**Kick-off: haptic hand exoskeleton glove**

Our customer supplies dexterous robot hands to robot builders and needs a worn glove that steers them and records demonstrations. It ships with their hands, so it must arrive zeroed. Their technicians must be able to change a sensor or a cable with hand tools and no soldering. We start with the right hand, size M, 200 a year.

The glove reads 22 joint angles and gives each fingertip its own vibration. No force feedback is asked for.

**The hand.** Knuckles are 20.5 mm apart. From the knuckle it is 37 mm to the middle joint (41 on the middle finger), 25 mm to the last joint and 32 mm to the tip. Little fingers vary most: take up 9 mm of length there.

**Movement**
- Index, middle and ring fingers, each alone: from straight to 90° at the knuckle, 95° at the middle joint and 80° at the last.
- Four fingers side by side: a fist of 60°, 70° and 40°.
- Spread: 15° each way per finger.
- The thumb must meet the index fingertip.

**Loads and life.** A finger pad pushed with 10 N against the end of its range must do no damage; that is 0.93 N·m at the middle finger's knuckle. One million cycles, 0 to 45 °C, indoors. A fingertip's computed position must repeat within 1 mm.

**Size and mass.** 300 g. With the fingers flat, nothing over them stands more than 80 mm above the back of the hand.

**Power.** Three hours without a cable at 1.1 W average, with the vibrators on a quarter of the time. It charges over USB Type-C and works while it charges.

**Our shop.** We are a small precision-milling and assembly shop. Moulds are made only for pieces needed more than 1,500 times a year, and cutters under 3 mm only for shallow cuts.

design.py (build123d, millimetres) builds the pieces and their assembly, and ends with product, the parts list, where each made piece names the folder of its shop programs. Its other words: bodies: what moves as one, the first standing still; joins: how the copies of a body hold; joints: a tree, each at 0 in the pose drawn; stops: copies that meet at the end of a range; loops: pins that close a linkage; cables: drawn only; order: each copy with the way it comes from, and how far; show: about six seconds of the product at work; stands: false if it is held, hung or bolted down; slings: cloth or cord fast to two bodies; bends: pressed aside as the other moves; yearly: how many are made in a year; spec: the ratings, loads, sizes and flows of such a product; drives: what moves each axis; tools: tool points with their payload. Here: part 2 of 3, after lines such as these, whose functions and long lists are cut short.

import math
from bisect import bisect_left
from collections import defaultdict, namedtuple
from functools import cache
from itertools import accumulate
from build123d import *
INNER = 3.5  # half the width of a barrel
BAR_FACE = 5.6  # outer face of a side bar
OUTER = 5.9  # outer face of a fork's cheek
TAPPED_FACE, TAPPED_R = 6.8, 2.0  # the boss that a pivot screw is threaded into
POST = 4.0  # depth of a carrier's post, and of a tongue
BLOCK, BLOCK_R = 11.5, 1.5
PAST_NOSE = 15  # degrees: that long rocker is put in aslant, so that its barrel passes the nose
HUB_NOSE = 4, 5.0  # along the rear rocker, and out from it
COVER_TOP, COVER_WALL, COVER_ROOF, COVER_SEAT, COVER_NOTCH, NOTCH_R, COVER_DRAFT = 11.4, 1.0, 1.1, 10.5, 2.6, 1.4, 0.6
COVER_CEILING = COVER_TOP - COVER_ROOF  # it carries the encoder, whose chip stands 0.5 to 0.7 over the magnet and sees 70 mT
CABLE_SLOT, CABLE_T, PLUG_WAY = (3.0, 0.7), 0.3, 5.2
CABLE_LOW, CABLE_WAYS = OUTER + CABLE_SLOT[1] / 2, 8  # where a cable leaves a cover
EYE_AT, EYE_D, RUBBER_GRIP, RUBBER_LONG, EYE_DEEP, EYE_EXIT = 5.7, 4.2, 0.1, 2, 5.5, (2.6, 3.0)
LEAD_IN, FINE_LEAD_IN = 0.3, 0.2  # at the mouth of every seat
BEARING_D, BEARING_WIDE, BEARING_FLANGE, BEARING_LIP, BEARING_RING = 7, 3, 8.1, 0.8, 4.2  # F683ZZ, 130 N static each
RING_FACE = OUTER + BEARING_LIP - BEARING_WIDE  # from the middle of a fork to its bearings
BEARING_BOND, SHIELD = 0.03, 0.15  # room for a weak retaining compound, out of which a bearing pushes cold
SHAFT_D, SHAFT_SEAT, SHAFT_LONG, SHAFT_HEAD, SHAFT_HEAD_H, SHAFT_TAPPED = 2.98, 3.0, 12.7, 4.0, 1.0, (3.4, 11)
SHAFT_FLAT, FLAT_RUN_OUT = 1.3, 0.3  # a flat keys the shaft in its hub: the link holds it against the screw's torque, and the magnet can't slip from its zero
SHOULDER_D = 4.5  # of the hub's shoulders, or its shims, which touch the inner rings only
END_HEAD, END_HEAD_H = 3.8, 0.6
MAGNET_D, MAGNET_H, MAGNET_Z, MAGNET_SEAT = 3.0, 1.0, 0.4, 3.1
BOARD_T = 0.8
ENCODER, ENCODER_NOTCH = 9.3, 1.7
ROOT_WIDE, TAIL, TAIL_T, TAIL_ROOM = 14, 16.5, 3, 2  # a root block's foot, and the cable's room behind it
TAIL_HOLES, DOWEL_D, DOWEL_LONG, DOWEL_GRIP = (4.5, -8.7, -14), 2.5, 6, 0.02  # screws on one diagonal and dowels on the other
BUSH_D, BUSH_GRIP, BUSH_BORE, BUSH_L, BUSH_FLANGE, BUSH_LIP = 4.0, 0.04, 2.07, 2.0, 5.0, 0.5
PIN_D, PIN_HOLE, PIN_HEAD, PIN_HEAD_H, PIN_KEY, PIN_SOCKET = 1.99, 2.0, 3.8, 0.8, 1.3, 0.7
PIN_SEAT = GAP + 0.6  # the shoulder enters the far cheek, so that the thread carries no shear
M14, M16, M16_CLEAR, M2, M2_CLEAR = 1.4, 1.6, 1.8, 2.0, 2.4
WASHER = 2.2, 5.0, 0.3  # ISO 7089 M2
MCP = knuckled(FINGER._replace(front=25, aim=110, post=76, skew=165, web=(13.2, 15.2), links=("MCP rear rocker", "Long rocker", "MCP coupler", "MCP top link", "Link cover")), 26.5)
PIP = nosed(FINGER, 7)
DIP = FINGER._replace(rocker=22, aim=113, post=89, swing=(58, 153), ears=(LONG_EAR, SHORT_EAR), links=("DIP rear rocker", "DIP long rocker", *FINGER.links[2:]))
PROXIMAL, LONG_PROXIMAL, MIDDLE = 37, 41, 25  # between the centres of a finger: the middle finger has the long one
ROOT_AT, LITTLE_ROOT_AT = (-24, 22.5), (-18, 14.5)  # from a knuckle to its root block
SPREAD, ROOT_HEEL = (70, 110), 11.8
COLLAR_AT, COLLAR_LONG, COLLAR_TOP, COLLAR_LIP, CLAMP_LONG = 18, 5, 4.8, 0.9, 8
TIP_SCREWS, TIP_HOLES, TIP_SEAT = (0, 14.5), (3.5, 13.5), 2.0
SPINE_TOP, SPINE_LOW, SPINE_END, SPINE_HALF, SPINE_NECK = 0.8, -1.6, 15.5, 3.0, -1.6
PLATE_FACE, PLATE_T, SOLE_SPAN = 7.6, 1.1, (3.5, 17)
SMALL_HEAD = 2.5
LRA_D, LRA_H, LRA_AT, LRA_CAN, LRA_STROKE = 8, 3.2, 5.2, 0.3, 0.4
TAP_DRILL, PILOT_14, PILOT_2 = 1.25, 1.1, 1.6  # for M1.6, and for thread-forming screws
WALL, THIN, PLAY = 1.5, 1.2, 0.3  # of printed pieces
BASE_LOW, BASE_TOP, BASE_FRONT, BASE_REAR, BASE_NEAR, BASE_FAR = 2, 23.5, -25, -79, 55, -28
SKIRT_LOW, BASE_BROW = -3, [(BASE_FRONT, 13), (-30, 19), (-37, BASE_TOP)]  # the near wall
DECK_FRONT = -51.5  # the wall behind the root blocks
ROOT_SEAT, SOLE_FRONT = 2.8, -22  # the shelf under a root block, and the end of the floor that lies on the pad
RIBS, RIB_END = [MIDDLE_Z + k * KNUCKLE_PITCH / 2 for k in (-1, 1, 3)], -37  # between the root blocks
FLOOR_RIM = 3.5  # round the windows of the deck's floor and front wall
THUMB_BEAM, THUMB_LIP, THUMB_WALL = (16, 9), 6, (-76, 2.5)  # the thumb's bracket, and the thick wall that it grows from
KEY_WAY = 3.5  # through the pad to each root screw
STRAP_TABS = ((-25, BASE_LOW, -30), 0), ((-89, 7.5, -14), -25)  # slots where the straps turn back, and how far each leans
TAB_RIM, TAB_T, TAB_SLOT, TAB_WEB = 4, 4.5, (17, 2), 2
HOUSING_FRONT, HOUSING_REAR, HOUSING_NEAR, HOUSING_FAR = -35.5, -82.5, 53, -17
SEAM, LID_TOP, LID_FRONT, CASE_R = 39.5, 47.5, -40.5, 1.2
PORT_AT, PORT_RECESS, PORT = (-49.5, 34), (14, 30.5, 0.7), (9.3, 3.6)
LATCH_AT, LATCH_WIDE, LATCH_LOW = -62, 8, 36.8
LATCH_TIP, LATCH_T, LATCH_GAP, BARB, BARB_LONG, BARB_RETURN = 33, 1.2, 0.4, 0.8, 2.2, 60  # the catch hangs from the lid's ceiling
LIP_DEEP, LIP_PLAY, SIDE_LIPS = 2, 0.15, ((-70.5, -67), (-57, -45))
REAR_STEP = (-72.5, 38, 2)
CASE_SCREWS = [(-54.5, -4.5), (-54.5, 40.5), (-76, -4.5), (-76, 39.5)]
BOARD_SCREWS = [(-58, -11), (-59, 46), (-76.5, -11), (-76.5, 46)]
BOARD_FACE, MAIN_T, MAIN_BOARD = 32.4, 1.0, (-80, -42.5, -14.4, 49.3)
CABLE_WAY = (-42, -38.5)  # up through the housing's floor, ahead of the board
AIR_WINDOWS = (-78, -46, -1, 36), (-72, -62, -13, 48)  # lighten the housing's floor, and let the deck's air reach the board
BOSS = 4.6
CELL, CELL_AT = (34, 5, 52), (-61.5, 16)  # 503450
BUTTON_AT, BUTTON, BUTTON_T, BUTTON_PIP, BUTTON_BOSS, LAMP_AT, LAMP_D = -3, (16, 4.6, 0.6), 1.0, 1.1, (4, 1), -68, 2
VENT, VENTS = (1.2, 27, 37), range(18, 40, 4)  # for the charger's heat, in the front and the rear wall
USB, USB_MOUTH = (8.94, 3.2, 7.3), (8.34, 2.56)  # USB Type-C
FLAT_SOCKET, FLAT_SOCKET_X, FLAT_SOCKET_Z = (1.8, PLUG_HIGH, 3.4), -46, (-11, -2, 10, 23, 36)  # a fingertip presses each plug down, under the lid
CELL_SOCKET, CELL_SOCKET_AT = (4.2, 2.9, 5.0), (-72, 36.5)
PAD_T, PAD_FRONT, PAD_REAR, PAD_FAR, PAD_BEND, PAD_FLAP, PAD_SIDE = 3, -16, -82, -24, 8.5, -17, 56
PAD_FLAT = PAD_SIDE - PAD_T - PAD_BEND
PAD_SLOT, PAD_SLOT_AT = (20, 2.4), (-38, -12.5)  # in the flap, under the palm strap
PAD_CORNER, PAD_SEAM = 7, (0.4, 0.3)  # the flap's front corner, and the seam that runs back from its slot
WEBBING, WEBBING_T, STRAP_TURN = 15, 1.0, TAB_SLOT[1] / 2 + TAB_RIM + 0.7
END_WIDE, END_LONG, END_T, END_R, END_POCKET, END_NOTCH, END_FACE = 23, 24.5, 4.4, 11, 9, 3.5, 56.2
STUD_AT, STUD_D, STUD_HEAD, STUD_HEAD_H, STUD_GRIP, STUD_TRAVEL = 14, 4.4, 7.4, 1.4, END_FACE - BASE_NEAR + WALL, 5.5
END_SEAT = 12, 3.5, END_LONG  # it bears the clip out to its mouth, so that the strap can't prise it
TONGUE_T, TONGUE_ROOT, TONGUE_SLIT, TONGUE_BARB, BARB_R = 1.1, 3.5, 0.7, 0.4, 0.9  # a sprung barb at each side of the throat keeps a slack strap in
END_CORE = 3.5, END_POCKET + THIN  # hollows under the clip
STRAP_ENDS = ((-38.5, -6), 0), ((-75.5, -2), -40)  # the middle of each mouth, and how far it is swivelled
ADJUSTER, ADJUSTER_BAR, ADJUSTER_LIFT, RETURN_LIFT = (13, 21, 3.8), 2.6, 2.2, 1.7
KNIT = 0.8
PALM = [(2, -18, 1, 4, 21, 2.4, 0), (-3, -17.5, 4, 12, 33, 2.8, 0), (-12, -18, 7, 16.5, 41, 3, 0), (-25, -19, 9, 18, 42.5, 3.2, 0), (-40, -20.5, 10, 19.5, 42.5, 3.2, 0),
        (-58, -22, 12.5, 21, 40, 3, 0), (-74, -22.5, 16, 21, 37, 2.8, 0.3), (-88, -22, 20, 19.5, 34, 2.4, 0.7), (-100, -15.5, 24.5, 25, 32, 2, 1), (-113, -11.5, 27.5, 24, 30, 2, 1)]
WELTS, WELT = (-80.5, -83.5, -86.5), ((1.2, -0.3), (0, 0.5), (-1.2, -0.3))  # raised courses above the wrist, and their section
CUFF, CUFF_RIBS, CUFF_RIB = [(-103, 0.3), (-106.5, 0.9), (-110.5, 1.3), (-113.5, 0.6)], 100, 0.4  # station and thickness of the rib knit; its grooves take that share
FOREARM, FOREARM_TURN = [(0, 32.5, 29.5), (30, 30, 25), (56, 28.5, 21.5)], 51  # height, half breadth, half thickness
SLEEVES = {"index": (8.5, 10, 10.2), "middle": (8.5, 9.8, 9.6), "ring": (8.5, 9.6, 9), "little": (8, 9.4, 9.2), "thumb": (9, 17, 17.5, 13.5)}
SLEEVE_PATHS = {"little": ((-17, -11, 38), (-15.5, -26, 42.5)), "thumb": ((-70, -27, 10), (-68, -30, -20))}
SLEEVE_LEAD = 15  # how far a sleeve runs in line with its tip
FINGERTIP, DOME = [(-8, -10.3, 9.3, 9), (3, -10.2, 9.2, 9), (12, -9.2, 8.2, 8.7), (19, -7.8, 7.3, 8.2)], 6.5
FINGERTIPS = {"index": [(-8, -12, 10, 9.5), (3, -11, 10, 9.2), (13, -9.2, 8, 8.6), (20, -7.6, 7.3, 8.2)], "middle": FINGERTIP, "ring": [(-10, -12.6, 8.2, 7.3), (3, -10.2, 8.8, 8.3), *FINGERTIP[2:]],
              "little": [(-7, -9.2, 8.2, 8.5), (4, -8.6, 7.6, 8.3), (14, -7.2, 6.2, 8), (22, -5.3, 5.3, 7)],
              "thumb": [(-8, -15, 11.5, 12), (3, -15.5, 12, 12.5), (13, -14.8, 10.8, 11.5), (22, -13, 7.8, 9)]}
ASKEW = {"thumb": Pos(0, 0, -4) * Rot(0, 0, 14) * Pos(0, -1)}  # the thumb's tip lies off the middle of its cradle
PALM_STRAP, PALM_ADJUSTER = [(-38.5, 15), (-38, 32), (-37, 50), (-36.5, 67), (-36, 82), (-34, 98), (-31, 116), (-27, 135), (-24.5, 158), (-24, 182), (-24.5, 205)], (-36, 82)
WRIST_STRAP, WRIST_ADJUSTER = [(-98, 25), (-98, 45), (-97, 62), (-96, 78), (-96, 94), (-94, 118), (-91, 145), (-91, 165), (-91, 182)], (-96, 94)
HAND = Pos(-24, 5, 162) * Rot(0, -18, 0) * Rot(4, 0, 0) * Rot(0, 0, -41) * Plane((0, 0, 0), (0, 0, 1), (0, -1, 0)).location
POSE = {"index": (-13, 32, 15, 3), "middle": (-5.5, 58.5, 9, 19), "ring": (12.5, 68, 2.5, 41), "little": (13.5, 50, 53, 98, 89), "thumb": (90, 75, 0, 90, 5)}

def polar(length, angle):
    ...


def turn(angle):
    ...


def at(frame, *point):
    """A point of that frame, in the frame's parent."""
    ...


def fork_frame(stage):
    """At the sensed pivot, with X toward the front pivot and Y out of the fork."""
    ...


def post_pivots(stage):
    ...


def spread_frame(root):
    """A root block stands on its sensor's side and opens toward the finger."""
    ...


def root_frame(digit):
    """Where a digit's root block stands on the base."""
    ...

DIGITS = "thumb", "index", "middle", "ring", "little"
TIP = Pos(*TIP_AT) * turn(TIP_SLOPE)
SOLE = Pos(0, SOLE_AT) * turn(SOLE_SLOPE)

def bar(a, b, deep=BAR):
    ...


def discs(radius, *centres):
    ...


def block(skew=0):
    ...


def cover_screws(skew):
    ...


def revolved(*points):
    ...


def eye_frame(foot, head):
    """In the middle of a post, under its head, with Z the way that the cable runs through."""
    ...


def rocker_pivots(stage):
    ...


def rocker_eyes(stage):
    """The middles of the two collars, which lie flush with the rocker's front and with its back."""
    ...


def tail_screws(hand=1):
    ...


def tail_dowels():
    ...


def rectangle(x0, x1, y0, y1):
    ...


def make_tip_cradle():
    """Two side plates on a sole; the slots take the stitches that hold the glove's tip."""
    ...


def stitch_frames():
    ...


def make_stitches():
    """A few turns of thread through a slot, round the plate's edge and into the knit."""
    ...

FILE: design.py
# ======================================================================== pivots and sensors

def make_bush():
    bore, d, flange = BUSH_BORE / 2, (BUSH_D + BUSH_GRIP) / 2, BUSH_FLANGE / 2
    return revolved((bore, -BUSH_L), (d - 0.2, -BUSH_L), (d, 0.2 - BUSH_L), (d, 0), (flange, 0), (flange, BUSH_LIP), (bore, BUSH_LIP))


def make_pivot_screw():
    shoulder, tip = -BAR_FACE - PIN_SEAT, -BAR_FACE - TAPPED_FACE
    with BuildPart() as screw:
        add(revolved((0, tip), (M16 / 2 - 0.2, tip), (M16 / 2, tip + 0.2), (M16 / 2, shoulder), (PIN_D / 2, shoulder), (PIN_D / 2, 0), (PIN_HEAD / 2, 0),
                     (PIN_HEAD / 2, PIN_HEAD_H - 0.2), (PIN_HEAD / 2 - 0.2, PIN_HEAD_H), (0, PIN_HEAD_H)))
        with BuildSketch(Plane.XY.offset(PIN_HEAD_H)):
            RegularPolygon(PIN_KEY / 2, 6, major_radius=False)
        extrude(amount=-PIN_SOCKET, mode=Mode.SUBTRACT)
    return screw.part


def make_bearing_outer():
    low, shield, r, flange, lip = BEARING_LIP - BEARING_WIDE, BEARING_RING / 2 + 0.05, BEARING_D / 2, BEARING_FLANGE / 2, BEARING_LIP
    return revolved((shield, low + SHIELD), (r - 0.4, low + SHIELD), (r - 0.4, low), (r, low), (r, 0), (flange, 0), (flange, lip), (r - 0.3, lip), (r - 0.3, lip - SHIELD), (shield, lip - SHIELD))


def ring(bore, d, low, high):
    return revolved((bore / 2, low), (d / 2, low), (d / 2, high), (bore / 2, high))


def make_bearing_inner(): return ring(SHAFT_SEAT, BEARING_RING, BEARING_LIP - BEARING_WIDE, BEARING_LIP)
def make_shim(): return ring(SHAFT_SEAT, SHOULDER_D, INNER, RING_FACE)


def shaft_flat():
    """How far the flat lies from the shaft's axis, and where it ends."""
    return SHAFT_FLAT - (SHAFT_SEAT - SHAFT_D) / 2, FLAT_RUN_OUT - BEARING_WIDE


def make_sensor_shaft():
    """Its head is a cup for the magnet, whose poles lie square to the flat; its other end is hollow and tapped."""
    r, end, (flat, run_out) = SHAFT_D / 2, -SHAFT_LONG, shaft_flat()
    tapped, drilled = [end + deep for deep in SHAFT_TAPPED]
    with BuildPart() as shaft:
        add(revolved((0, drilled), (TAP_DRILL / 2, drilled), (TAP_DRILL / 2, tapped), (M16 / 2, tapped), (M16 / 2, end), (r - 0.25, end), (r, end + 0.3), (r, 0),
                     (SHAFT_HEAD / 2, 0), (SHAFT_HEAD / 2, SHAFT_HEAD_H), (MAGNET_SEAT / 2, SHAFT_HEAD_H), (MAGNET_SEAT / 2, MAGNET_Z), (0, MAGNET_Z)))
        add(slab(flat, SHAFT_D, -SHAFT_D, SHAFT_D, end, run_out), mode=Mode.SUBTRACT)
    return shaft.part


def cable_collar(long):
    """Moulded on the cable, which runs along its axis and is wide along X."""
    with BuildPart() as collar:
        Cylinder((EYE_D + RUBBER_GRIP) / 2, long)
        chamfer(collar.edges().filter_by(GeomType.CIRCLE), FINE_LEAD_IN)
        Box(CABLE_WAYS * CABLE_T, CABLE_T, long, mode=Mode.SUBTRACT)
    return collar.part


def make_cable_collar(): return cable_collar(RUBBER_LONG)
def make_post_collar(): return cable_collar(POST)


def make_dowel():
    with BuildPart() as dowel:
        Cylinder(DOWEL_D / 2, DOWEL_LONG, align=(Align.CENTER, Align.CENTER, Align.MIN))
        chamfer(dowel.edges().filter_by(GeomType.CIRCLE), DOWEL_D / 10)
    return dowel.part


def make_magnet():
    with BuildPart() as magnet:
        Cylinder(MAGNET_D / 2, MAGNET_H, align=(Align.CENTER, Align.CENTER, Align.MIN))
        chamfer(magnet.edges().filter_by(GeomType.CIRCLE), 0.15)
    return magnet.part


def notched(side, corner, notch):
    """A square less the two corners where the cover's screws stand."""
    with BuildSketch() as outline:
        RectangleRounded(side, side, corner)
        with Locations(*[(s * (notch + BLOCK / 2), s * (notch + BLOCK / 2)) for s in (1, -1)]):
            RectangleRounded(BLOCK, BLOCK, NOTCH_R + COVER_NOTCH - notch, mode=Mode.SUBTRACT)
    return outline.sketch


def cover_room():
    """For the board and the bearing's flange, with a notch at each side that lets the cable through"""
    with BuildPart() as room:
        extrude(notched(BLOCK - 2 * COVER_WALL, 0.5, ENCODER_NOTCH), amount=COVER_CEILING - OUTER, taper=COVER_DRAFT)
        Cylinder(BEARING_FLANGE / 2 + 0.15, BEARING_LIP + 0.15, align=(Align.CENTER, Align.CENTER, Align.MIN))
        Box(BLOCK, *CABLE_SLOT, align=(Align.CENTER, Align.CENTER, Align.MIN))
    return room.part


def make_sensor_cover():
    with BuildPart() as cover:
        extrude(block(), amount=COVER_TOP - OUTER, taper=COVER_DRAFT)
        with BuildSketch(Plane.XY.offset(COVER_SEAT - OUTER)):
            add(block())
            add(notched(2 * BLOCK, 1, COVER_NOTCH), mode=Mode.SUBTRACT)
        extrude(amount=COVER_TOP - COVER_SEAT, mode=Mode.SUBTRACT)
        add(cover_room(), mode=Mode.SUBTRACT)
        with Locations(*cover_screws(0)):
            Hole(M16_CLEAR / 2)
    return cover.part


def make_encoder_board():
    with BuildPart() as board:
        extrude(notched(ENCODER, 0.6, ENCODER_NOTCH - 0.1), amount=BOARD_T)
    return board.part


def headed_screw(d, long, head, high, drive):
    with BuildPart() as screw:
        Cylinder(head / 2, high, align=(Align.CENTER, Align.CENTER, Align.MIN))
        fillet(screw.edges().group_by(Axis.Z)[-1], high * (0.1 if drive == "hex" else 0.4))
        with BuildSketch(Plane.XY.offset(high)):
            if drive == "hex":
                RegularPolygon(0.75, 6, major_radius=False)
            elif drive == "slot":
                Rectangle(2 * head, 0.4)
            else:
                Rectangle(head * 0.55, 0.4)
                Rectangle(0.4, head * 0.55)
        extrude(amount=-high / 2, mode=Mode.SUBTRACT)
        Cylinder(d / 2, long, align=(Align.CENTER, Align.CENTER, Align.MAX))
        chamfer(screw.edges().group_by(Axis.Z)[0], 0.2)
    return screw.part


def make_cover_screw(): return headed_screw(M16, 6.5, SMALL_HEAD, 0.9, "slot")
def make_spine_screw(): return headed_screw(M16, 3, SMALL_HEAD, 0.9, "slot")
def make_plate_screw(): return headed_screw(M14, 4, 2.8, 1.1, "cross")
def make_clamp_screw(): return headed_screw(M16, CLAMP_LONG, 3.0, 1.6, "hex")
def make_root_screw(): return headed_screw(M2, 6, 3.8, 2.0, "hex")
def make_end_screw(): return headed_screw(M16, 3, END_HEAD, END_HEAD_H, "cross")
def make_case_screw(): return headed_screw(M2, 6, 3.8, 1.6, "cross")


def make_washer():
    return ring(*WASHER[:2], 0, WASHER[2])


# ======================================================================== base and housing, drawn in the hand's frame

def slab(x0, x1, y0, y1, z0, z1, radius=0.0):
    with BuildPart() as box:
        with Locations((min(x0, x1), min(y0, y1), min(z0, z1))):
            Box(abs(x1 - x0), abs(y1 - y0), abs(z1 - z0), align=Align.MIN)
        if radius:
            fillet(box.edges().filter_by(Axis.Y), radius)
    return box.part


def uprights(d, low, high, places):
    """Round posts or holes along Y at (x, z)."""
    with BuildPart() as posts:
        with BuildSketch(Plane.XZ.offset(-high)):
            add(discs(d / 2, *places))
        extrude(amount=high - low)
    return posts.part


def end_frame(k):
    """At a strap end's mouth, with Y toward its round end."""
    (x, y), swivel = STRAP_ENDS[k]
    return Pos(x, y, END_FACE) * turn(swivel)


def plate(outline, z0, z1):
    """A wall along the hand."""
    with BuildPart() as wall:
        with BuildSketch(Plane.XY.offset(z0)):
            Polygon(*outline, align=None)
        extrude(amount=z1 - z0, dir=(0, 0, 1))
    return wall.part


def seat_frame(digit):
    """On the face that a root block's foot lies on, with Z into the base."""
    return root_frame(digit) * Pos(0, 0, OUTER)


def tab_frame(k):
    """Under the middle of a strap's slot, with X along it."""
    place, lean = STRAP_TABS[k]
    return Pos(*place) * turn(lean)


def shelf(digit, z0, z1):
    """A finger's seat, from rib to rib, on a wall at its front"""
    with BuildPart() as seat:
        add([slab(-2 * BLOCK, 2 * BLOCK, -2 * TAIL, -BLOCK / 2 - PLAY, 0, ROOT_SEAT), slab(-2 * BLOCK, 2 * BLOCK, -BLOCK / 2 - PLAY - THIN, -BLOCK / 2 - PLAY, 0, BLOCK)])
    return seat_frame(digit) * seat.part & slab(DECK_FRONT - WALL, 0, BASE_LOW, BASE_TOP, z0, z1)


def thumb_bracket():
    """A hollow beam from the base's far wall, over the root block's foot, with a lip that the foot is screwed under"""
    (wide, deep), near, seat = THUMB_BEAM, -TAIL - TAIL_ROOM, seat_frame("thumb")
    beside = lambda top: slab(2 * BASE_REAR, 0, -LID_TOP, top, 3 * BASE_FAR, BASE_FAR)
    with BuildPart() as bracket:
        add([seat * slab(-wide / 2, wide / 2, near - deep, near, -60, THUMB_LIP), seat * slab(-wide / 2, wide / 2, near, -BLOCK / 2 - PLAY, 0, THUMB_LIP)])
        add(beside(BASE_TOP), mode=Mode.INTERSECT)
        add(seat * slab(THIN - wide / 2, wide / 2 - THIN, near - deep + THIN, near - THIN, -60, THUMB_LIP) & beside(BASE_TOP - THIN), mode=Mode.SUBTRACT)
    return bracket.part


def strap_tab(k):
    long, wide = [size / 2 for size in TAB_SLOT]
    return tab_frame(k) * slab(-long - TAB_RIM, long + TAB_RIM, 0, TAB_T, -wide - TAB_RIM, wide + TAB_RIM, 2)


def keyhole():
    """Round a seated stud: the throat with its two barbs, the way in for the head, and the slits that free the barbs' tongues."""
    half, barb = (STUD_D + PLAY) / 2, STUD_D / 2 - TONGUE_BARB + BARB_R
    slit, ahead = half + TONGUE_T + TONGUE_SLIT / 2, math.sqrt((half + BARB_R) ** 2 - barb ** 2)
    with BuildSketch() as hole:
        add(bar((0, 0), (0, STUD_TRAVEL), 2 * half))
        add(discs(BARB_R, (barb, ahead), (-barb, ahead)), mode=Mode.SUBTRACT)
        add([discs(STUD_HEAD / 2 + PLAY, (0, STUD_TRAVEL)), *[bar((x, TONGUE_SLIT / 2 - TONGUE_ROOT), (x, STUD_TRAVEL), TONGUE_SLIT) for x in (slit, -slit)]])
    return hole.sketch


def make_base():
    """A ribbed shelf for the four fingers' root blocks, a bracket for the thumb's, and a hollow deck under the housing."""
    floor, side, far, back = BASE_LOW + THIN, BASE_NEAR - WALL, BASE_FAR + WALL, DECK_FRONT - WALL
    shelf_top, walls = seat_frame("middle").position.Y, (far, *RIBS, side)
    with BuildPart() as base:
        add(plate([(BASE_REAR, SKIRT_LOW), (BASE_FRONT, SKIRT_LOW), *BASE_BROW, (BASE_REAR, BASE_TOP)], side, BASE_NEAR))
        fillet([e for e in base.edges().group_by(Axis.Z)[-1] if e.center().Y > BASE_LOW], THIN)
        add(make_pad(), mode=Mode.SUBTRACT)
        add(slab(BASE_REAR, DECK_FRONT, BASE_LOW, BASE_TOP, BASE_FAR, side))
        add(slab(BASE_REAR + THIN, back, floor, BASE_TOP, HOUSING_FAR + WALL, side), mode=Mode.SUBTRACT)
        add(slab(BASE_REAR + THIN, back, floor, BASE_TOP - THIN, BASE_FAR + THUMB_WALL[1], 0), mode=Mode.SUBTRACT)
        add([slab(DECK_FRONT, SOLE_FRONT, BASE_LOW, floor, BASE_FAR, RIBS[-1] + THIN), slab(DECK_FRONT, BASE_FRONT, BASE_LOW, floor, RIBS[-1], side)])
        add(plate([(DECK_FRONT, BASE_LOW), (at(tab_frame(0), TAB_SLOT[0] / 2, 0).X, BASE_LOW), tuple(at(tab_frame(0), TAB_SLOT[0] / 2, TAB_T))[:2], (RIB_END + BLOCK, shelf_top), (DECK_FRONT, BASE_TOP)], BASE_FAR, far))
        for z in RIBS:
            add(plate([(BASE_REAR + THIN, floor), (SOLE_FRONT, floor), (RIB_END, shelf_top), (DECK_FRONT, BASE_TOP), (back - BOSS, BASE_TOP), (BASE_REAR + THIN, shelf_top)], z - THIN / 2, z + THIN / 2))
        for digit, z0, z1 in zip(DIGITS[1:], walls, walls[1:]):
            add(shelf(digit, z0, z1))
            room = BLOCK / 2 + PLAY
            add([seat_frame(digit) * slab(-room - PLAY, room + PLAY, -room, room + PLAY, 0, BLOCK), slab(BASE_REAR + FLOOR_RIM, back - FLOOR_RIM, BASE_LOW, floor, z0 + FLOOR_RIM, z1 - FLOOR_RIM, 2)], mode=Mode.SUBTRACT)
        add([slab(back, DECK_FRONT, shelf_top + FLOOR_RIM, BASE_TOP - FLOOR_RIM, z0 + FLOOR_RIM, z1 - FLOOR_RIM) for z0, z1 in zip(RIBS, RIBS[1:])], mode=Mode.SUBTRACT)
        room = ROOT_WIDE / 2 + PLAY  # for the thumb's root block to come off its dowels
        add(seat_frame("thumb") * slab(-room, room, -BLOCK / 2 - PLAY, BLOCK, -2 * OUTER - DOWEL_LONG / 2 - 1, 0), mode=Mode.SUBTRACT)
        add([thumb_bracket(), strap_tab(0), strap_tab(1)])
        heel = at(tab_frame(0), -TAB_SLOT[0] / 2 - TAB_RIM / 2, 0, -TAB_SLOT[1] / 2 - TAB_RIM)
        with BuildSketch(Plane.XZ.offset(-BASE_LOW)):  # the palm strap's tab runs out along the wall
            Polygon((DECK_FRONT, BASE_FAR), (heel.X, heel.Z), (heel.X, far), (DECK_FRONT, far), align=None)
        extrude(amount=TAB_T, dir=(0, 1, 0))
        rail, ends = STRAP_TABS[1][0][2] + TAB_SLOT[1] / 2 + TAB_RIM, [at(tab_frame(1), x, y) for x, y in ((-TAB_SLOT[0] / 2, TAB_T), (TAB_SLOT[0] / 2, TAB_T / 2))]
        add(plate([*[(end.X, end.Y) for end in ends], (BASE_REAR + THIN, ends[1].Y), (BASE_REAR + THIN, BASE_TOP)], rail - TAB_WEB, rail))
        add(plate([(BASE_REAR, floor), (back, floor), (back, shelf_top), (BASE_REAR, BASE_TOP)], rail - THIN, rail))
        for k in (0, 1):
            add(tab_frame(k) * slab(-TAB_SLOT[0] / 2, TAB_SLOT[0] / 2, -PLAY, TAB_T + PLAY, -TAB_SLOT[1] / 2, TAB_SLOT[1] / 2, 0.6), mode=Mode.SUBTRACT)
        add(uprights(BOSS, BASE_TOP - 6, BASE_TOP, CASE_SCREWS))
        add(uprights(PILOT_2, BASE_TOP - 6, BASE_TOP, CASE_SCREWS), mode=Mode.SUBTRACT)
        for digit in DIGITS:
            seat, (wide, high) = seat_frame(digit), CABLE_SLOT
            add(seat * slab(-wide / 2, wide / 2, PLAY - TAIL - TAIL_ROOM, 0, 0, high), mode=Mode.SUBTRACT)
            # The dowels' holes are reamed in a jig
            for d, start, places in ((M2_CLEAR, 0, tail_screws()), (WASHER[1] + 2 * PLAY, ROOT_SEAT, tail_screws()), (DOWEL_D, 0, tail_dowels())):
                with BuildSketch(Plane(seat).offset(start)):
                    add(discs(d / 2, *places))
                extrude(amount=BLOCK, mode=Mode.SUBTRACT)
        for k in (0, 1):
            wide, start, end = END_SEAT
            stud = end_frame(k) * Pos(0, STUD_AT)
            with BuildSketch(Plane(end_frame(k))):
                with Locations((0, (start + end) / 2)):
                    RectangleRounded(wide, end - start, wide / 2 - 1)
            extrude(amount=BASE_NEAR - END_FACE - PLAY)
            extrude(stud * keyhole(), amount=STUD_GRIP, dir=(0, 0, -1), mode=Mode.SUBTRACT)
            extrude(stud * Pos(0, 0, -STUD_GRIP) * bar((0, 0), (0, STUD_TRAVEL), STUD_HEAD + 4 * PLAY), amount=STUD_HEAD_H + 2 * PLAY, dir=(0, 0, -1), mode=Mode.SUBTRACT)
    return base.part


def latch_sides():
    return (HOUSING_NEAR, -1), (HOUSING_FAR, 1)

def make_housing():
    floor, (x_port, y_port) = BASE_TOP + THIN, PORT_AT
    with BuildPart() as housing:
        add(slab(HOUSING_REAR, HOUSING_FRONT, BASE_TOP, SEAM, HOUSING_FAR, HOUSING_NEAR, CASE_R))
        add([slab(REAR_STEP[0] + WALL, HOUSING_FRONT - WALL, floor, SEAM, HOUSING_FAR + WALL, HOUSING_NEAR - WALL),
             slab(HOUSING_REAR + WALL, LID_FRONT, floor, SEAM, HOUSING_FAR + WALL, HOUSING_NEAR - WALL - REAR_STEP[2])], mode=Mode.SUBTRACT)
        add(slab(HOUSING_REAR, REAR_STEP[0], BASE_TOP, REAR_STEP[1], HOUSING_NEAR - REAR_STEP[2], HOUSING_NEAR), mode=Mode.SUBTRACT)
        add(slab(x_port - PORT_RECESS[0] / 2, x_port + PORT_RECESS[0] / 2, PORT_RECESS[1], SEAM, HOUSING_NEAR - PORT_RECESS[2], HOUSING_NEAR), mode=Mode.SUBTRACT)
        with BuildSketch(Plane.XY.offset(HOUSING_NEAR)):
            with Locations(PORT_AT):
                SlotOverall(*PORT)
        extrude(amount=-WALL, mode=Mode.SUBTRACT)
        for z, inward in latch_sides():
            x0, x1 = LATCH_AT - LATCH_WIDE / 2 - PLAY, LATCH_AT + LATCH_WIDE / 2 + PLAY
            pocket = LATCH_TIP - PLAY, LATCH_TIP + BARB_LONG + BARB / math.tan(math.radians(BARB_RETURN)) + 0.05
            add([slab(x0, x1, LATCH_LOW, SEAM, z, z + inward * WALL), slab(x0, x1, *pocket, z + inward * (WALL - BARB - 0.05), z + inward * WALL)], mode=Mode.SUBTRACT)
        add(uprights(BOSS, floor, BOARD_FACE - MAIN_T, BOARD_SCREWS))
        add([uprights(PILOT_2, floor - 0.5, BOARD_FACE, BOARD_SCREWS), uprights(M2_CLEAR, BASE_TOP, floor, CASE_SCREWS)], mode=Mode.SUBTRACT)
        add([slab(*window[:2], BASE_TOP, floor, *window[2:], 2) for window in AIR_WINDOWS], mode=Mode.SUBTRACT)
        add([slab(*CABLE_WAY, BASE_TOP, floor, z - PLUG_WAY / 2, z + PLUG_WAY / 2, 1) for z in FLAT_SOCKET_Z[1:]], mode=Mode.SUBTRACT)
        add(slab(CABLE_WAY[1] - PLUG_WAY, CABLE_WAY[1], floor, floor + PLUG_WAY / 2, HOUSING_FAR, HOUSING_FAR + WALL), mode=Mode.SUBTRACT)  # for the thumb's cable
        long, high, slit = BUTTON  # a tongue in the rear wall presses the switch
        for z0, z1, y0, y1 in ((0, slit, -high / 2, high / 2), (0, long, high / 2, high / 2 + slit), (0, long, -high / 2, -high / 2 - slit)):
            add(slab(HOUSING_REAR, HOUSING_REAR + WALL, y_port + y0, y_port + y1, BUTTON_AT - 3 + z0, BUTTON_AT - 3 + z1), mode=Mode.SUBTRACT)
        add(slab(HOUSING_REAR + BUTTON_T, HOUSING_REAR + WALL, y_port - high / 2, y_port + high / 2, BUTTON_AT - 3, BUTTON_AT - 3 + long), mode=Mode.SUBTRACT)
        add(slab(HOUSING_REAR, HOUSING_REAR + BUTTON_T + BUTTON_PIP, BOARD_FACE + PLAY, BOARD_FACE + 2, BUTTON_AT - 1, BUTTON_AT + 1))
        with BuildSketch(Plane.YZ.offset(HOUSING_REAR)):
            add(discs(BUTTON_BOSS[0] / 2, (y_port, BUTTON_AT)))
        extrude(amount=-BUTTON_BOSS[1])
        add([slab(x, x + WALL, *VENT[1:], z - VENT[0] / 2, z + VENT[0] / 2) for x in (HOUSING_REAR, HOUSING_FRONT - WALL) for z in VENTS], mode=Mode.SUBTRACT)
        with BuildSketch(Plane.XY.offset(HOUSING_FAR)):
            add(discs(LAMP_D / 2 + 0.1, (LAMP_AT, y_port)))
        extrude(amount=WALL, mode=Mode.SUBTRACT)
    return housing.part


def make_lid():
    """It carries the cell. Rigid lips locate it both ways, and a catch behind the tab at each side holds it down."""
    ceiling, low = LID_TOP - THIN, SEAM - LIP_DEEP
    far, near = HOUSING_FAR + WALL + LIP_PLAY, HOUSING_NEAR - WALL - LIP_PLAY
    with BuildPart() as lid:
        add(slab(HOUSING_REAR, LID_FRONT, SEAM, LID_TOP, HOUSING_FAR, HOUSING_NEAR, CASE_R))
        fillet(lid.edges().group_by(Axis.Y)[-1], CASE_R - 0.2)
        add(slab(LID_FRONT - THIN, HOUSING_FRONT - WALL - LIP_PLAY, SEAM - THIN, SEAM, far, near))  # an apron closes the cables' well
        add(slab(HOUSING_REAR + THIN, LID_FRONT - THIN, SEAM, ceiling, HOUSING_FAR + THIN, HOUSING_NEAR - THIN), mode=Mode.SUBTRACT)
        add([slab(HOUSING_REAR + WALL + LIP_PLAY, HOUSING_REAR + WALL + LIP_PLAY + THIN, low, SEAM, far + BLOCK, near - 2 * BLOCK),
             slab(HOUSING_REAR + THIN, HOUSING_REAR + WALL + LIP_PLAY + THIN, SEAM, SEAM + THIN, far + BLOCK, near - 2 * BLOCK)])
        for z, inward in latch_sides():
            for x0, x1 in SIDE_LIPS:
                face, back = [z + inward * (WALL + LIP_PLAY + thick) for thick in (0, THIN)]
                add([slab(x0, x1, low, SEAM, face, back), slab(x0, x1, SEAM, SEAM + LIP_DEEP, z + inward * THIN, back)])
            add(slab(LATCH_AT - LATCH_WIDE / 2, LATCH_AT + LATCH_WIDE / 2, LATCH_LOW + PLAY, SEAM, z, z + inward * THIN))
            arm, barb, top = WALL + LATCH_GAP, WALL - BARB, LATCH_TIP + BARB_LONG
            profile = [(ceiling, arm), (top + (arm - barb) / math.tan(math.radians(BARB_RETURN)), arm), (top, barb), (top - PLAY, barb), (LATCH_TIP, arm), (LATCH_TIP, arm + LATCH_T), (ceiling, arm + LATCH_T)]
            with BuildSketch(Plane.YZ.offset(LATCH_AT)):
                Polygon(*[(y, z + inward * depth) for y, depth in profile][::-inward], align=None)
            extrude(amount=LATCH_WIDE / 2, both=True)
    return lid.part


def make_main_board():
    """Its X is the hand's X, and its Y the hand's -Z."""
    x0, x1, z0, z1 = MAIN_BOARD
    with BuildPart() as board:
        with BuildSketch():
            add([rectangle(x0, x1, -z1, -z0), rectangle(PORT_AT[0] - 7, x1, -z1 - REAR_STEP[2], -z1)])
            add(discs(1.1, *[(x, -z) for x, z in BOARD_SCREWS]), mode=Mode.SUBTRACT)
        extrude(amount=MAIN_T)
    return board.part


def make_usb_socket():
    with BuildPart() as socket:
        with BuildSketch():
            SlotOverall(*USB[:2])
        extrude(amount=-USB[2])
        with BuildSketch():
            SlotOverall(*USB_MOUTH)
        extrude(amount=1 - USB[2], mode=Mode.SUBTRACT)
        add(slab(-3.3, 3.3, -0.35, 0.35, 0.5 - USB[2], -1))
    return socket.part


def socket(size, mouth):
    """A board socket whose mouth looks along X."""
    x, y, z = size
    with BuildPart() as body:
        add(slab(-x / 2, x / 2, 0, y, -z / 2, z / 2))
        add(slab(-x / 4, x / 2, (y - mouth) / 2, (y + mouth) / 2, 0.6 - z / 2, z / 2 - 0.6), mode=Mode.SUBTRACT)
    return body.part


def make_cell_socket():
    return socket(CELL_SOCKET, 1.8)


def make_flat_socket():
    """Its trough looks up."""
    x, y, z = FLAT_SOCKET
    with BuildPart() as body:
        add(slab(-x / 2, x / 2, 0, y, -z / 2, z / 2))
        add(slab(-x / 3, x / 3, y / 2, y, x / 4 - z / 2, z / 2 - x / 4), mode=Mode.SUBTRACT)
    return body.part


def make_light_pipe():
    return revolved((0, -0.3), (LAMP_D / 2 + 0.3, -0.3), (LAMP_D / 2 + 0.3, 0), (LAMP_D / 2, 0), (LAMP_D / 2, 2.5), (0, 2.5))


def make_cell():
    x, y, z = CELL
    with BuildPart() as cell:
        Box(x, y, z)
        fillet(cell.edges().filter_by(Axis.Z), 0.3 * y)
    return cell.part


def key_ways():
    """Where the axes of the fingers' root screws pass the middle of the pad: x, z, and how far the pad has bent there."""
    places = [at(root_frame(digit), *screw) for digit in DIGITS[1:] for screw in tail_screws()]
    return [(round(p.X, 1), round(p.Z, 1), math.degrees(math.asin(max(p.Z - PAD_FLAT, 0) / (PAD_BEND + PAD_T / 2)))) for p in places]


def make_pad():
    """Foam under the base, bent down round the edge of the hand."""
    with BuildPart() as pad:
        with BuildSketch(Plane.YZ.offset(PAD_REAR)) as section:
            Polygon((BASE_LOW, PAD_FAR), (BASE_LOW, PAD_SIDE), (PAD_FLAP, PAD_SIDE), (PAD_FLAP, PAD_SIDE - PAD_T), (BASE_LOW - PAD_T, PAD_SIDE - PAD_T), (BASE_LOW - PAD_T, PAD_FAR), align=None)
            for corner, radius in (((BASE_LOW, PAD_SIDE), PAD_BEND + PAD_T), ((BASE_LOW - PAD_T, PAD_SIDE - PAD_T), PAD_BEND)):
                fillet(section.vertices().sort_by_distance(corner)[0], radius)
        extrude(amount=PAD_FRONT - PAD_REAR)
        fillet(pad.edges().filter_by(Axis.Z).sort_by_distance((PAD_FRONT, PAD_FLAP, PAD_SIDE))[0], PAD_CORNER)
        add(slab(PAD_REAR, PAD_SLOT_AT[0], *[PAD_SLOT_AT[1] + side * PAD_SEAM[0] / 2 for side in (1, -1)], PAD_SIDE - PAD_SEAM[1], PAD_SIDE), mode=Mode.SUBTRACT)
        for x, z, bent in key_ways():
            add(Pos(x, BASE_LOW - PAD_T - PAD_BEND, min(z, PAD_FLAT)) * Rot(bent, 0, 0) * uprights(KEY_WAY, PAD_BEND - PAD_T, PAD_BEND + 2 * PAD_T, [(0, 0)]), mode=Mode.SUBTRACT)
        with BuildSketch(Plane.XY.offset(PAD_SIDE)):
            with Locations(PAD_SLOT_AT):
                SlotOverall(*PAD_SLOT)
        extrude(amount=-PAD_T, mode=Mode.SUBTRACT)
    return pad.part


def make_strap_end():
    """A D-shaped clip: the webbing is bonded in its mouth, and its stud hooks into the base. To open it, push it against the strap's pull and lift it."""
    r, head, neck = STUD_D / 2, STUD_HEAD / 2, -STUD_GRIP - PLAY / 2
    with BuildPart() as end:
        with BuildSketch() as outline:
            add(rectangle(-END_WIDE / 2, END_WIDE / 2, 0, END_LONG))
            fillet(outline.vertices().group_by(Axis.Y)[-1], END_R)
            fillet(outline.vertices().group_by(Axis.Y)[0], 1.2)
        extrude(amount=END_T)
        fillet(end.edges().group_by(Axis.Z)[-1], 1)
        add([slab(-WEBBING / 2 - 0.2, WEBBING / 2 + 0.2, 0, deep, END_T / 2 - 0.7, top) for deep, top in ((END_POCKET, END_T / 2 + 0.7), (END_NOTCH, END_T))], mode=Mode.SUBTRACT)
        with BuildSketch():
            add(outline.sketch)
            offset(amount=-THIN)
            add([rectangle(-END_CORE[0], END_CORE[0], 0, END_LONG), rectangle(-END_WIDE, END_WIDE, 0, END_CORE[1])], mode=Mode.SUBTRACT)
        extrude(amount=END_T - THIN, mode=Mode.SUBTRACT)
        add(Pos(0, STUD_AT) * revolved((0, neck - STUD_HEAD_H), (head - LEAD_IN, neck - STUD_HEAD_H), (head, neck - STUD_HEAD_H + LEAD_IN), (head, neck), (r, neck), (r, 0), (0, 0)))
    return end.part


def make_adjuster():
    """A three-bar slide: the webbing runs along X, under the outer bars and over the middle one."""
    long, wide, high = ADJUSTER
    half = WEBBING / 2 + 0.7
    with BuildPart() as slide:
        with BuildSketch(Plane.XY.offset(-high / 2)):
            RectangleRounded(long, wide, 4)
        extrude(amount=high)
        fillet(slide.edges().group_by(Axis.Z)[-1], 0.9)
        add([slab(-long, long, -half, half, -0.75, 0.75), slab(ADJUSTER_BAR - long / 2, long / 2 - ADJUSTER_BAR, -half, half, 0, high)], mode=Mode.SUBTRACT)
        add([slab(s * ADJUSTER_BAR / 2, s * long, -half, half, -high, 0) for s in (1, -1)], mode=Mode.SUBTRACT)
    return slide.part


# ======================================================================== glove and straps, drawn in the hand's frame

def between(rows, t):
    """The row at t (0 is the first, 1 the second), on a smooth curve through all of them."""
    k = min(int(t), len(rows) - 2)
    u, b, c = t - k, rows[k], rows[k + 1]
    a = rows[k - 1] if k else [2 * p - q for p, q in zip(b, c)]
    d = rows[k + 2] if k + 2 < len(rows) else [2 * q - p for p, q in zip(b, c)]
    return [q + u * (r - p + u * (2 * p - 5 * q + 4 * r - s + u * (3 * (q - r) + s - p))) / 2 for p, q, r, s in zip(a, b, c, d)]


def eased(rows, steps=2):
    return [between(rows, k / steps) for k in range(steps * (len(rows) - 1) + 1)]


def rim(thick, broad, full, angle):
    """A point of a section: 2 is an ellipse, 3 is fuller."""
    c, s = math.cos(math.radians(angle)), math.sin(math.radians(angle))
    reach = (abs(c / broad) ** full + abs(s / thick) ** full) ** (-1 / full)
    return Vector(reach * c, reach * s)


def section(plane, thick, broad, full=2.0):
    """Two halves that meet at the top and at the bottom."""
    halves = []
    for start in (-90, 90):
        points = [plane.from_local_coords((p.X * broad, p.Y * thick)) for p in (rim(1, 1, full, start + a) for a in range(0, 181, 20))]
        way = plane.x_dir * math.copysign(broad * math.radians(20), -start)
        halves.append(Edge.make_spline(points, [way, -way], parameters=list(range(10)), scale=False))
    return Wire(halves)


def palm_plane(row):
    """X to the little finger's side, Y to the palm."""
    upright = at(HAND.inverse(), 0, 0, 1) - HAND.inverse().position
    normal = Vector(1, 0, 0) * (1 - row[6]) + upright * row[6]
    return Plane(row[:3], Vector(0, -1, 0).cross(normal), normal)


@cache
def palm_form(wall=0.0):
    rows = eased(PALM)
    rows = rows if not wall else [*rows[1:-1], [rows[-1][0] - 1, *rows[-1][1:]]]
    return Solid.make_loft([section(palm_plane(r), r[3] - wall, r[4] - wall, r[5]) for r in rows])


def palm_row(station):
    k = max(k for k, row in enumerate(PALM[:-1]) if row[0] >= station)
    return between(PALM, k + (station - PALM[k][0]) / (PALM[k + 1][0] - PALM[k][0]))


def skin(station, angle, lift=0.0):
    """A point over the palm."""
    row = palm_row(station)
    p = rim(1, 1, row[5], angle)
    return palm_plane(row).from_local_coords((p.X * (row[4] + lift), p.Y * (row[3] + lift)))


def course(station, lift):
    row = palm_row(station)
    return section(palm_plane(row), row[3] + lift, row[4] + lift, row[5])


def sole_frame(digit):
    return HAND.inverse() * TIPS[f"{digit} tip"][1] * SOLE


def tip_plane(digit, row):
    return Plane(sole_frame(digit) * ASKEW.get(digit, Pos()) * Plane((row[0], row[1], 0), (0, 0, -1), (1, 0, 0)).location)


@cache
def sleeve_form(digit, wall=0.0):
    start, heading = SLEEVE_PATHS.get(digit) or [at(HAND.inverse(), centre) for centre in CENTRES[digit][:2]]
    first, radii = FINGERTIPS[digit][0], SLEEVES[digit]
    last = tip_plane(digit, first)
    path = Edge.make_bezier(Vector(start), Vector(heading), last.origin - last.z_dir * SLEEVE_LEAD, last.origin)
    rows, across, sections = [*[(r, r) for r in radii], first[2:]], last.x_dir, []
    for k in range(10, -1, -1):
        ahead = path % (k / 10)
        across -= ahead * across.dot(ahead)
        thick, broad = between(rows, k / 10 * len(radii))
        sections.append(section(Plane(path @ (k / 10) + ahead * wall * (k == 10) / 4, across, ahead), thick - wall, broad - wall))
    for dome in [polar(radii[0] - wall, angle) for angle in (25, 50, 70)]:  # the knuckle
        sections.append(section(Plane(path @ 0 - ahead * dome.Y, across, ahead), dome.X, dome.X))
    return Solid.make_loft(sections)


def largest(shape):
    return max(shape.solids(), key=lambda s: s.volume)


def make_glove_palm():
    with BuildPart() as glove:
        add(palm_form())
        for station in WELTS:
            add(Solid.make_loft([course(station + along, lift) for along, lift in WELT]), clean=False)
        for room in (palm_form(KNIT), *[sleeve_form(digit, KNIT) for digit in DIGITS]):
            add(room, mode=Mode.SUBTRACT, clean=False)
    return largest(glove.part)


def make_glove_cuff():
    angles = [180 * k / CUFF_RIBS for k in range(2 * CUFF_RIBS)]
    inside = [CUFF[0][0] + 1, *[station for station, _ in CUFF[1:-1]], CUFF[-1][0] - 1]
    with BuildPart() as cuff:
        add(Solid.make_loft([Wire.make_polygon([skin(station, a, thick * (1 - CUFF_RIB * (k % 2))) for k, a in enumerate(angles)]) for station, thick in CUFF], ruled=True))
        add(Solid.make_loft([course(station, -0.1) for station in inside], ruled=True), mode=Mode.SUBTRACT, clean=False)
    return cuff.part


def sleeve(digit):
    with BuildPart() as glove:
        add(sleeve_form(digit))
        for room in (sleeve_form(digit, KNIT), palm_form()):
            add(room, mode=Mode.SUBTRACT, clean=False)
    return largest(glove.part)


def fingertip_form(digit, wall=0.0):
    *rows, (x, y, thick, broad) = eased(FINGERTIPS[digit])
    rows = [(rows[0][0] - wall, *rows[0][1:]), *rows[1:]]
    rows = [(*r[:2], r[2] - wall, r[3] - wall) for r in rows]
    for a in (0, 25, 45, 62, 75, 85):
        dome = polar(1, a)
        rows.append((x + (DOME - wall) * dome.Y, y + dome.Y, (thick - wall) * dome.X, (broad - wall) * dome.X))
    return Solid.make_loft([section(tip_plane(digit, r), r[2], r[3]) for r in rows])


def fingertip(digit):
    module = sole_frame(digit) * SOLE.inverse()
    with BuildPart() as glove:
        add(fingertip_form(digit))
        add([fingertip_form(digit, KNIT), module * make_tip_cradle()], mode=Mode.SUBTRACT)
        add([module * place * make_stitches() for place in stitch_frames()], mode=Mode.SUBTRACT)
    return largest(glove.part)


def make_thumb_sleeve(): return sleeve("thumb")
def make_index_sleeve(): return sleeve("index")
def make_middle_sleeve(): return sleeve("middle")
def make_ring_sleeve(): return sleeve("ring")
def make_little_sleeve(): return sleeve("little")
def make_thumb_glove_tip(): return fingertip("thumb")
def make_index_glove_tip(): return fingertip("index")
def make_middle_glove_tip(): return fingertip("middle")
def make_ring_glove_tip(): return fingertip("ring")
def make_little_glove_tip(): return fingertip("little")


def make_forearm():
    middle = at(HAND, *PALM[-1][:3])
    with BuildPart() as arm:
        for z, broad, thick in FOREARM:
            with BuildSketch(Plane.XY.offset(z)):
                with Locations((middle.X, middle.Y)):
                    Ellipse(broad, thick, rotation=FOREARM_TURN)
        loft()
    return arm.part


def strap_row(station, angle, lift):
    """Both edges of a strap on the glove."""
    a, b = [skin(station + side * WEBBING / 2, angle, WEBBING_T / 2 + lift) for side in (1, -1)]
    middle, half = (a + b) / 2, (a - b).normalized() * (WEBBING / 2)
    return (*(middle + half), *(middle - half))


def tab_rows(k, aside):
    return [(*at(tab_frame(k), WEBBING / 2, y, -aside), *at(tab_frame(k), -WEBBING / 2, y, -aside)) for y in (-4, 0, TAB_T + WEBBING_T / 2)]


def strap_edges(k, path, adjuster):
    """The outer run: out of its end, round the glove, through the adjuster, and up the outside of the base's tab."""
    def lift(angle):
        return max(ADJUSTER_LIFT * math.exp(-((angle - adjuster[1]) / 22) ** 2), RETURN_LIFT * (angle > adjuster[1]))
    mouth = [(*at(end_frame(k), WEBBING / 2, y, END_T / 2), *at(end_frame(k), -WEBBING / 2, y, END_T / 2)) for y in (END_POCKET - 0.5, 4, 0, -4)]
    return mouth + [strap_row(station, angle, lift(angle)) for station, angle in path] + tab_rows(k, STRAP_TURN)


def return_edges(k, path, adjuster):
    """The inner run, from the adjuster's middle bar to the tab's slot: sliding the adjuster sets the strap's length."""
    frame = adjuster_frame(k, path, adjuster)
    beyond = [strap_row(station, angle, 0) for station, angle in path if angle > adjuster[1]]
    edges = sorted([at(frame, ADJUSTER_BAR / 2 + 0.05, side * WEBBING / 2, -WEBBING_T - 0.35) for side in (1, -1)], key=lambda p: -p.X)
    return [(*edges[0], *edges[1]), *beyond, *tab_rows(k, 0)]


def strap_plane(rows, t):
    row, before, after = [between(rows, u) for u in (t, max(t - 0.2, 0), min(t + 0.2, len(rows) - 1))]
    middle = lambda r: (Vector(r[:3]) + Vector(r[3:])) / 2
    half, ahead = (Vector(row[:3]) - Vector(row[3:])).normalized(), middle(after) - middle(before)
    return Plane(middle(row), half, ahead - half * half.dot(ahead))


def ribbon(rows, step=1.6, fine=30):
    """Webbing through the rows, from sections at even steps."""
    corners = [(WEBBING / 2 * a, WEBBING_T / 2 * b) for a, b in ((1, 1), (-1, 1), (-1, -1), (1, -1))]
    planes = [strap_plane(rows, j / fine) for j in range(fine * (len(rows) - 1) + 1)]
    along = [0, *accumulate((b.origin - a.origin).length for a, b in zip(planes, planes[1:]))]
    count = round(along[-1] / step)
    chosen = [planes[bisect_left(along, along[-1] * (j / count))] for j in range(count + 1)]
    return Solid.make_loft([Wire.make_polygon([plane.from_local_coords(c) for c in corners]) for plane in chosen])


def strap(k, path, adjuster):
    with BuildPart() as webbing:
        half, edge = WEBBING / 2 + 0.2, WEBBING_T / 2 + 0.2
        add(tab_frame(k) * slab(-half, half, TAB_T, TAB_T + WEBBING_T, -STRAP_TURN - edge, edge))  # over the tab's bar
        for rows in (strap_edges(k, path, adjuster), return_edges(k, path, adjuster)):
            add(ribbon(rows))
    return webbing.part


def adjuster_frame(k, path, adjuster):
    """On the strap, at the row where it stands."""
    plane = strap_plane(strap_edges(k, path, adjuster), 4 + path.index(adjuster))
    outward = plane.y_dir if plane.y_dir.Y < 0 else -plane.y_dir
    return Plane(plane.origin, plane.z_dir, outward).location


def make_palm_strap(): return strap(0, PALM_STRAP, PALM_ADJUSTER)
def make_wrist_strap(): return strap(1, WRIST_STRAP, WRIST_ADJUSTER)


# ======================================================================== putting it together

PLACES, BODIES, BODY_OF, KITS, SENSORS, STAGES, FRAMES, TIPS, CENTRES = defaultdict(list), {"base": []}, {}, {}, {}, {}, {}, {}, defaultdict(list)
JOINS, JOINTS, LOOPS, STOPS, DRIVES, ORDER, MOUNTING, SLINGS = [], [], [], [], [], [], [], []
FLIP = Rot(180, 0, 0)


def point(frame, *local):
    return [round(v, 4) for v in at(frame, *(local or (0, 0, 0)))]


def way(frame, *local):
    return [round(v, 6) for v in at(frame, *local) - frame.position]


def put(piece, place, body):
    PLACES[piece].append(place)
    name = f"{piece}-{len(PLACES[piece])}"
    BODIES.setdefault(body, []).append(name)
    BODY_OF[name] = body
    return name


def move(copies, frame, direction, travel):
    return {"put": copies, "from": way(frame, *direction), "travel": travel}


def link(piece, place, body):
    """A piece that takes its bushes, bearings or board on the bench."""
    name = put(piece, place, body)
    KITS[name] = [{"put": [name]}]
    FRAMES.setdefault(body, place)
    return name


def kit(name):
    if len(KITS[name]) == 1:
        return name
    ORDER.append({"group": f"{name} kit", "steps": KITS[name]})
    return f"@{name} kit"


def bush(inner, frame):
    for side in (frame, frame * FLIP):
        sleeve = put("Bush", side * Pos(0, 0, INNER), BODY_OF[inner])
        JOINS.append([sleeve, inner, "press"])
        KITS[inner].append(move([sleeve], side, (0, 0, 1), 4))


def collar(holder, frame, piece="Cable collar"):
    """One of a cable's collars, in its eye; Z is the way that the cable runs."""
    name = put(piece, frame, BODY_OF[holder])
    JOINS.append([name, holder, "press"])
    KITS[holder].append(move([name], frame, (0, 0, -1), 8))
    return BODY_OF[holder], frame


def pivot(outer, frame, side):
    """It seats on its shoulder, with thread locker."""
    head = frame if side > 0 else frame * FLIP
    return move([put("Pivot screw", head * Pos(0, 0, BAR_FACE), BODY_OF[outer])], head, (0, 0, 1), 14)


def hinge(name, on, moves, frame, **more):
    JOINTS.append({"name": name, "type": "hinge", "on": BODY_OF[on], "moves": BODY_OF[moves], "at": point(frame), "axis": way(frame, 0, 0, -1), **more})


def sense(name, fork_, hub_, frame, skew, angle, swing):
    """One of the 22 axes: bearings, shaft, magnet, encoder and cover. Gives the steps that follow once the hub is in the fork."""
    fixed, moving, square = BODY_OF[fork_], BODY_OF[hub_], frame * turn(skew)
    head, end = [side * Pos(0, 0, OUTER + BEARING_LIP) for side in (frame * turn(angle), frame * FLIP)]
    shaft = link("Sensor shaft", head, moving)
    magnet = put("Magnet", head * Pos(0, 0, MAGNET_Z), moving)
    KITS[shaft].append(move([magnet], frame, (0, 0, 1), 3))
    steps = []
    for side, work in ((frame, steps), (frame * FLIP, KITS[fork_])):  # the far bearing goes in on the bench
        outer, inner = put("Bearing outer", side * Pos(0, 0, OUTER), fixed), put("Bearing inner", side * Pos(0, 0, OUTER), moving)
        work.append(move([outer, inner], side, (0, 0, 1), 4))
        JOINS.append([outer, fork_, "glue"])
        if name.endswith("spread"):  # the hub is a tongue, and takes its shims on the bench
            shim = put("Shim", side, moving)
            KITS[hub_].append(move([shim], side, (0, 0, 1), 1))
            JOINS.append([shim, hub_, "glue"])
    cover = link("Sensor cover", square * Pos(0, 0, OUTER), fixed)
    board = put("Encoder board", square * Pos(0, 0, COVER_CEILING) * Rot(180, 0, 90), fixed)
    KITS[cover].append(move([board], frame, (0, 0, -1), 6))
    screws = [put("Cover screw", square * Pos(p) * Pos(0, 0, COVER_SEAT), fixed) for p in cover_screws(0)]
    JOINS.extend([[magnet, shaft, "glue"], [board, cover, "glue"]])
    SENSORS[name] = fixed, square
    ends = [round(angle - swing[1], 2), round(angle - swing[0], 2)]
    hinge(name, fork_, hub_, frame, range=ends, holds_by="hand", posed=True)
    STOPS.extend({"joint": name, "at": limit, "between": [hub_, fork_]} for limit in ends)
    return steps + [move([kit(shaft)], frame, (0, 0, 1), 16), move([put("End screw", end, moving)], end, (0, 0, 1), 5), move([kit(cover)], frame, (0, 0, 1), 6), move(screws, frame, (0, 0, 1), 8)]


def plain_hinge(name, fork_, hub_, frame, skew, angle, swing):
    return [(hub_, frame, (0, 1, 0), 14), *sense(name, fork_, hub_, frame, skew, angle, swing)]


def linkage(name, stage, centre, flex, carrier, piece, body, placed):
    """One stage, from the carrier at its centre to the next, which is the given piece, placed so in the turned frame."""
    lean, frame = stage.post - flex, centre * fork_frame(stage)
    angle = lean - (stage.aim + stage.bend - 180)
    rear_at, long_at = frame * turn(angle), frame * Pos(stage.back, 0) * turn(angle)
    foot, knee, top = [long_at * Pos(p) * turn(-angle - stage.bend) for p in rocker_pivots(stage)]
    tail, post_foot, post_head = rear_at * Pos(stage.rocker, 0), knee * Pos(stage.front, 0), top * Pos(stage.front, 0)
    rear, long, coupler, top_link = [link(p, f, f"{name} {b}") for p, f, b in zip(stage.links, (rear_at, long_at, knee, top), ("rear rocker", "long rocker", "coupler", "top link"))]
    after = link(piece, centre * turn(-flex) * placed, body)
    cover = put(stage.links[4], top * Pos(stage.front / 2, 0), BODY_OF[top_link])
    JOINS.append([cover, top_link, "glue"])
    for inner, place in ((rear, tail), (long, foot), (long, knee), (long, top), (after, post_foot), (after, post_head)):
        bush(inner, place)
    eyes = [collar(long, long_at * Plane(eye, (0, 0, 1), (0, ahead, 0)).location) for eye, ahead in zip(rocker_eyes(stage), (1, -1))]
    eyes.append(collar(after, centre * turn(-flex) * eye_frame(*post_pivots(stage)) * Pos(0, 0, stage.collar), "Post collar"))
    STAGES[name] = frame, angle, eyes
    steps = [(rear, frame, (0, 1, 0), 14), *sense(name, carrier, rear, frame, stage.skew, angle, stage.swing),
             (long, long_at * turn(-PAST_NOSE if stage == PIP else 0), (1, 0, 0), 14), pivot(carrier, foot, stage.side),
             (coupler, knee, (1, 0, 0), 24), pivot(coupler, knee, stage.side), pivot(coupler, tail, stage.side),
             (after, knee, (1, 0, 0), 14), pivot(coupler, post_foot, stage.side),
             (top_link, top, (0, 1, 0), 10), pivot(top_link, top, stage.side), pivot(top_link, post_head, stage.side), move([cover], top, (0, 1, 0), 8)]
    if stage.nose:
        STOPS[-2]["between"], STOPS[-1]["between"] = [rear, long], [carrier if stage.nose == HUB_NOSE else rear, long]
    hinge(f"{name} foot", carrier, long, foot)
    hinge(f"{name} tail", rear, coupler, tail)
    hinge(f"{name} post", coupler, after, post_foot)
    hinge(f"{name} top", long, top_link, top)
    for a, b, place in ((coupler, long, knee), (top_link, after, post_head)):
        LOOPS.append({"between": [BODY_OF[a], BODY_OF[b]], "at": point(place), "axis": way(place, 0, 0, 1)})
    return after, centre * turn(-flex), steps


def tip_module(arm, frame, housing_piece="Tip housing", screws=TIP_HOLES):
    body = BODY_OF[arm]
    housing, cradle = put(housing_piece, frame, body), put("Tip cradle", frame, body)
    can, name = frame * Pos(LRA_AT, SPINE_LOW) * Rot(90, 0, 0), body.replace("tip", "vibrator")
    coin, mass = put("Vibrator", can, body), put("Vibrator mass", can, name)
    JOINS.append([coin, arm, "glue"])
    JOINTS.append({"name": name, "type": "slide", "on": body, "moves": name, "at": point(can), "axis": way(can, 0, 0, 1), "range": [-LRA_STROKE, LRA_STROKE]})
    STOPS.extend({"joint": name, "at": end, "between": [mass, coin]} for end in (-LRA_STROKE, LRA_STROKE))
    DRIVES.append({"joint": name, "by": [coin, mass], "rated": 0.05, "peak": 0.08, "speed": 590})  # the coil's force; at resonance the mass gives 0.5 N
    steps = [move([housing], frame, (0, 1, 0), 16), move([put("Spine screw", frame * Pos(x, TIP_SEAT) * Rot(-90, 0, 0), body) for x in screws], frame, (0, 1, 0), 6),
             move([coin, mass], frame, (0, -1, 0), 10), move([cradle], frame * SOLE, (0, -1, 0), 14)]
    for side in (frame, frame * FLIP):
        steps.append(move([put("Plate screw", side * Pos(x, 0, PLATE_FACE), body) for x in TIP_SCREWS], side, (0, 0, 1), 6))
    TIPS[body] = cradle, frame
    return steps


def chain(digit, root, frame, steps):
    """A digit is built and wired aside from its root block outward; two dowels place it on the base, and two locked screws and one plug hold it."""
    dowels = [put("Dowel", frame * Pos(*p, OUTER - DOWEL_LONG / 2), "base") for p in tail_dowels()]
    KITS[root].append(move(dowels, frame, (0, 0, 1), 6))
    JOINS.extend([dowel, root, "press"] for dowel in dowels)
    steps = [{"put": [kit(root)]}] + [move([kit(s[0])], *s[1:]) if isinstance(s, tuple) else s for s in steps]
    ORDER.append({"group": digit, "steps": steps})
    washers, screws = [[put(piece, frame * Pos(*p, OUTER + ROOT_SEAT + z), "base") for p in tail_screws()] for piece, z in (("Washer", 0), ("Root screw", WASHER[2]))]
    # The chains go on from the little finger's side; the ring finger's comes from the front, under the curved arm.
    path = [way(frame, 0, 0, -DOWEL_LONG / 2 - 0.2), {"thumb": way(frame, 0, 60, 0), "ring": way(HAND, 100, 20, -16)}.get(digit, way(frame, 0, 0, -60))]
    MOUNTING[:0] = [{"put": [f"@{digit}"], "path": path}, move(washers, frame, (0, 0, 1), 10), move(screws, frame, (0, 0, 1), 14)]


def finger_root(digit, piece, stage, root_at):
    frame = HAND * root_frame(digit)
    centre = frame * turn(POSE[digit][0]) * spread_frame(root_at).inverse()
    root, carrier = link("Root block", frame, "base"), link(piece, centre * fork_frame(stage), f"{digit} root")
    return root, frame, carrier, centre, plain_hinge(f"{digit} spread", root, carrier, frame, 270, 90 + POSE[digit][0], SPREAD)


def finger(digit):
    root, frame, carrier, centre, steps = finger_root(digit, "Root carrier", MCP, ROOT_AT)
    proximal, long = ("Long proximal carrier", LONG_PROXIMAL) if digit == "middle" else ("Proximal carrier", PROXIMAL)
    stages = (("MCP", MCP, proximal, "proximal", long, fork_frame(PIP)), ("PIP", PIP, "Middle carrier", "middle", MIDDLE, fork_frame(DIP)), ("DIP", DIP, "Tip arm", "tip", 0, TIP))
    for flex, (joint, stage, piece, body, length, placed) in zip(POSE[digit][1:], stages):
        CENTRES[digit].append(centre.position)
        carrier, centre, more = linkage(f"{digit} {joint}", stage, centre, flex, carrier, piece, f"{digit} {body}", Pos(length, 0) * placed)
        centre, steps = centre * Pos(length, 0), steps + more
    chain(digit, root, frame, steps + tip_module(carrier, centre * TIP))
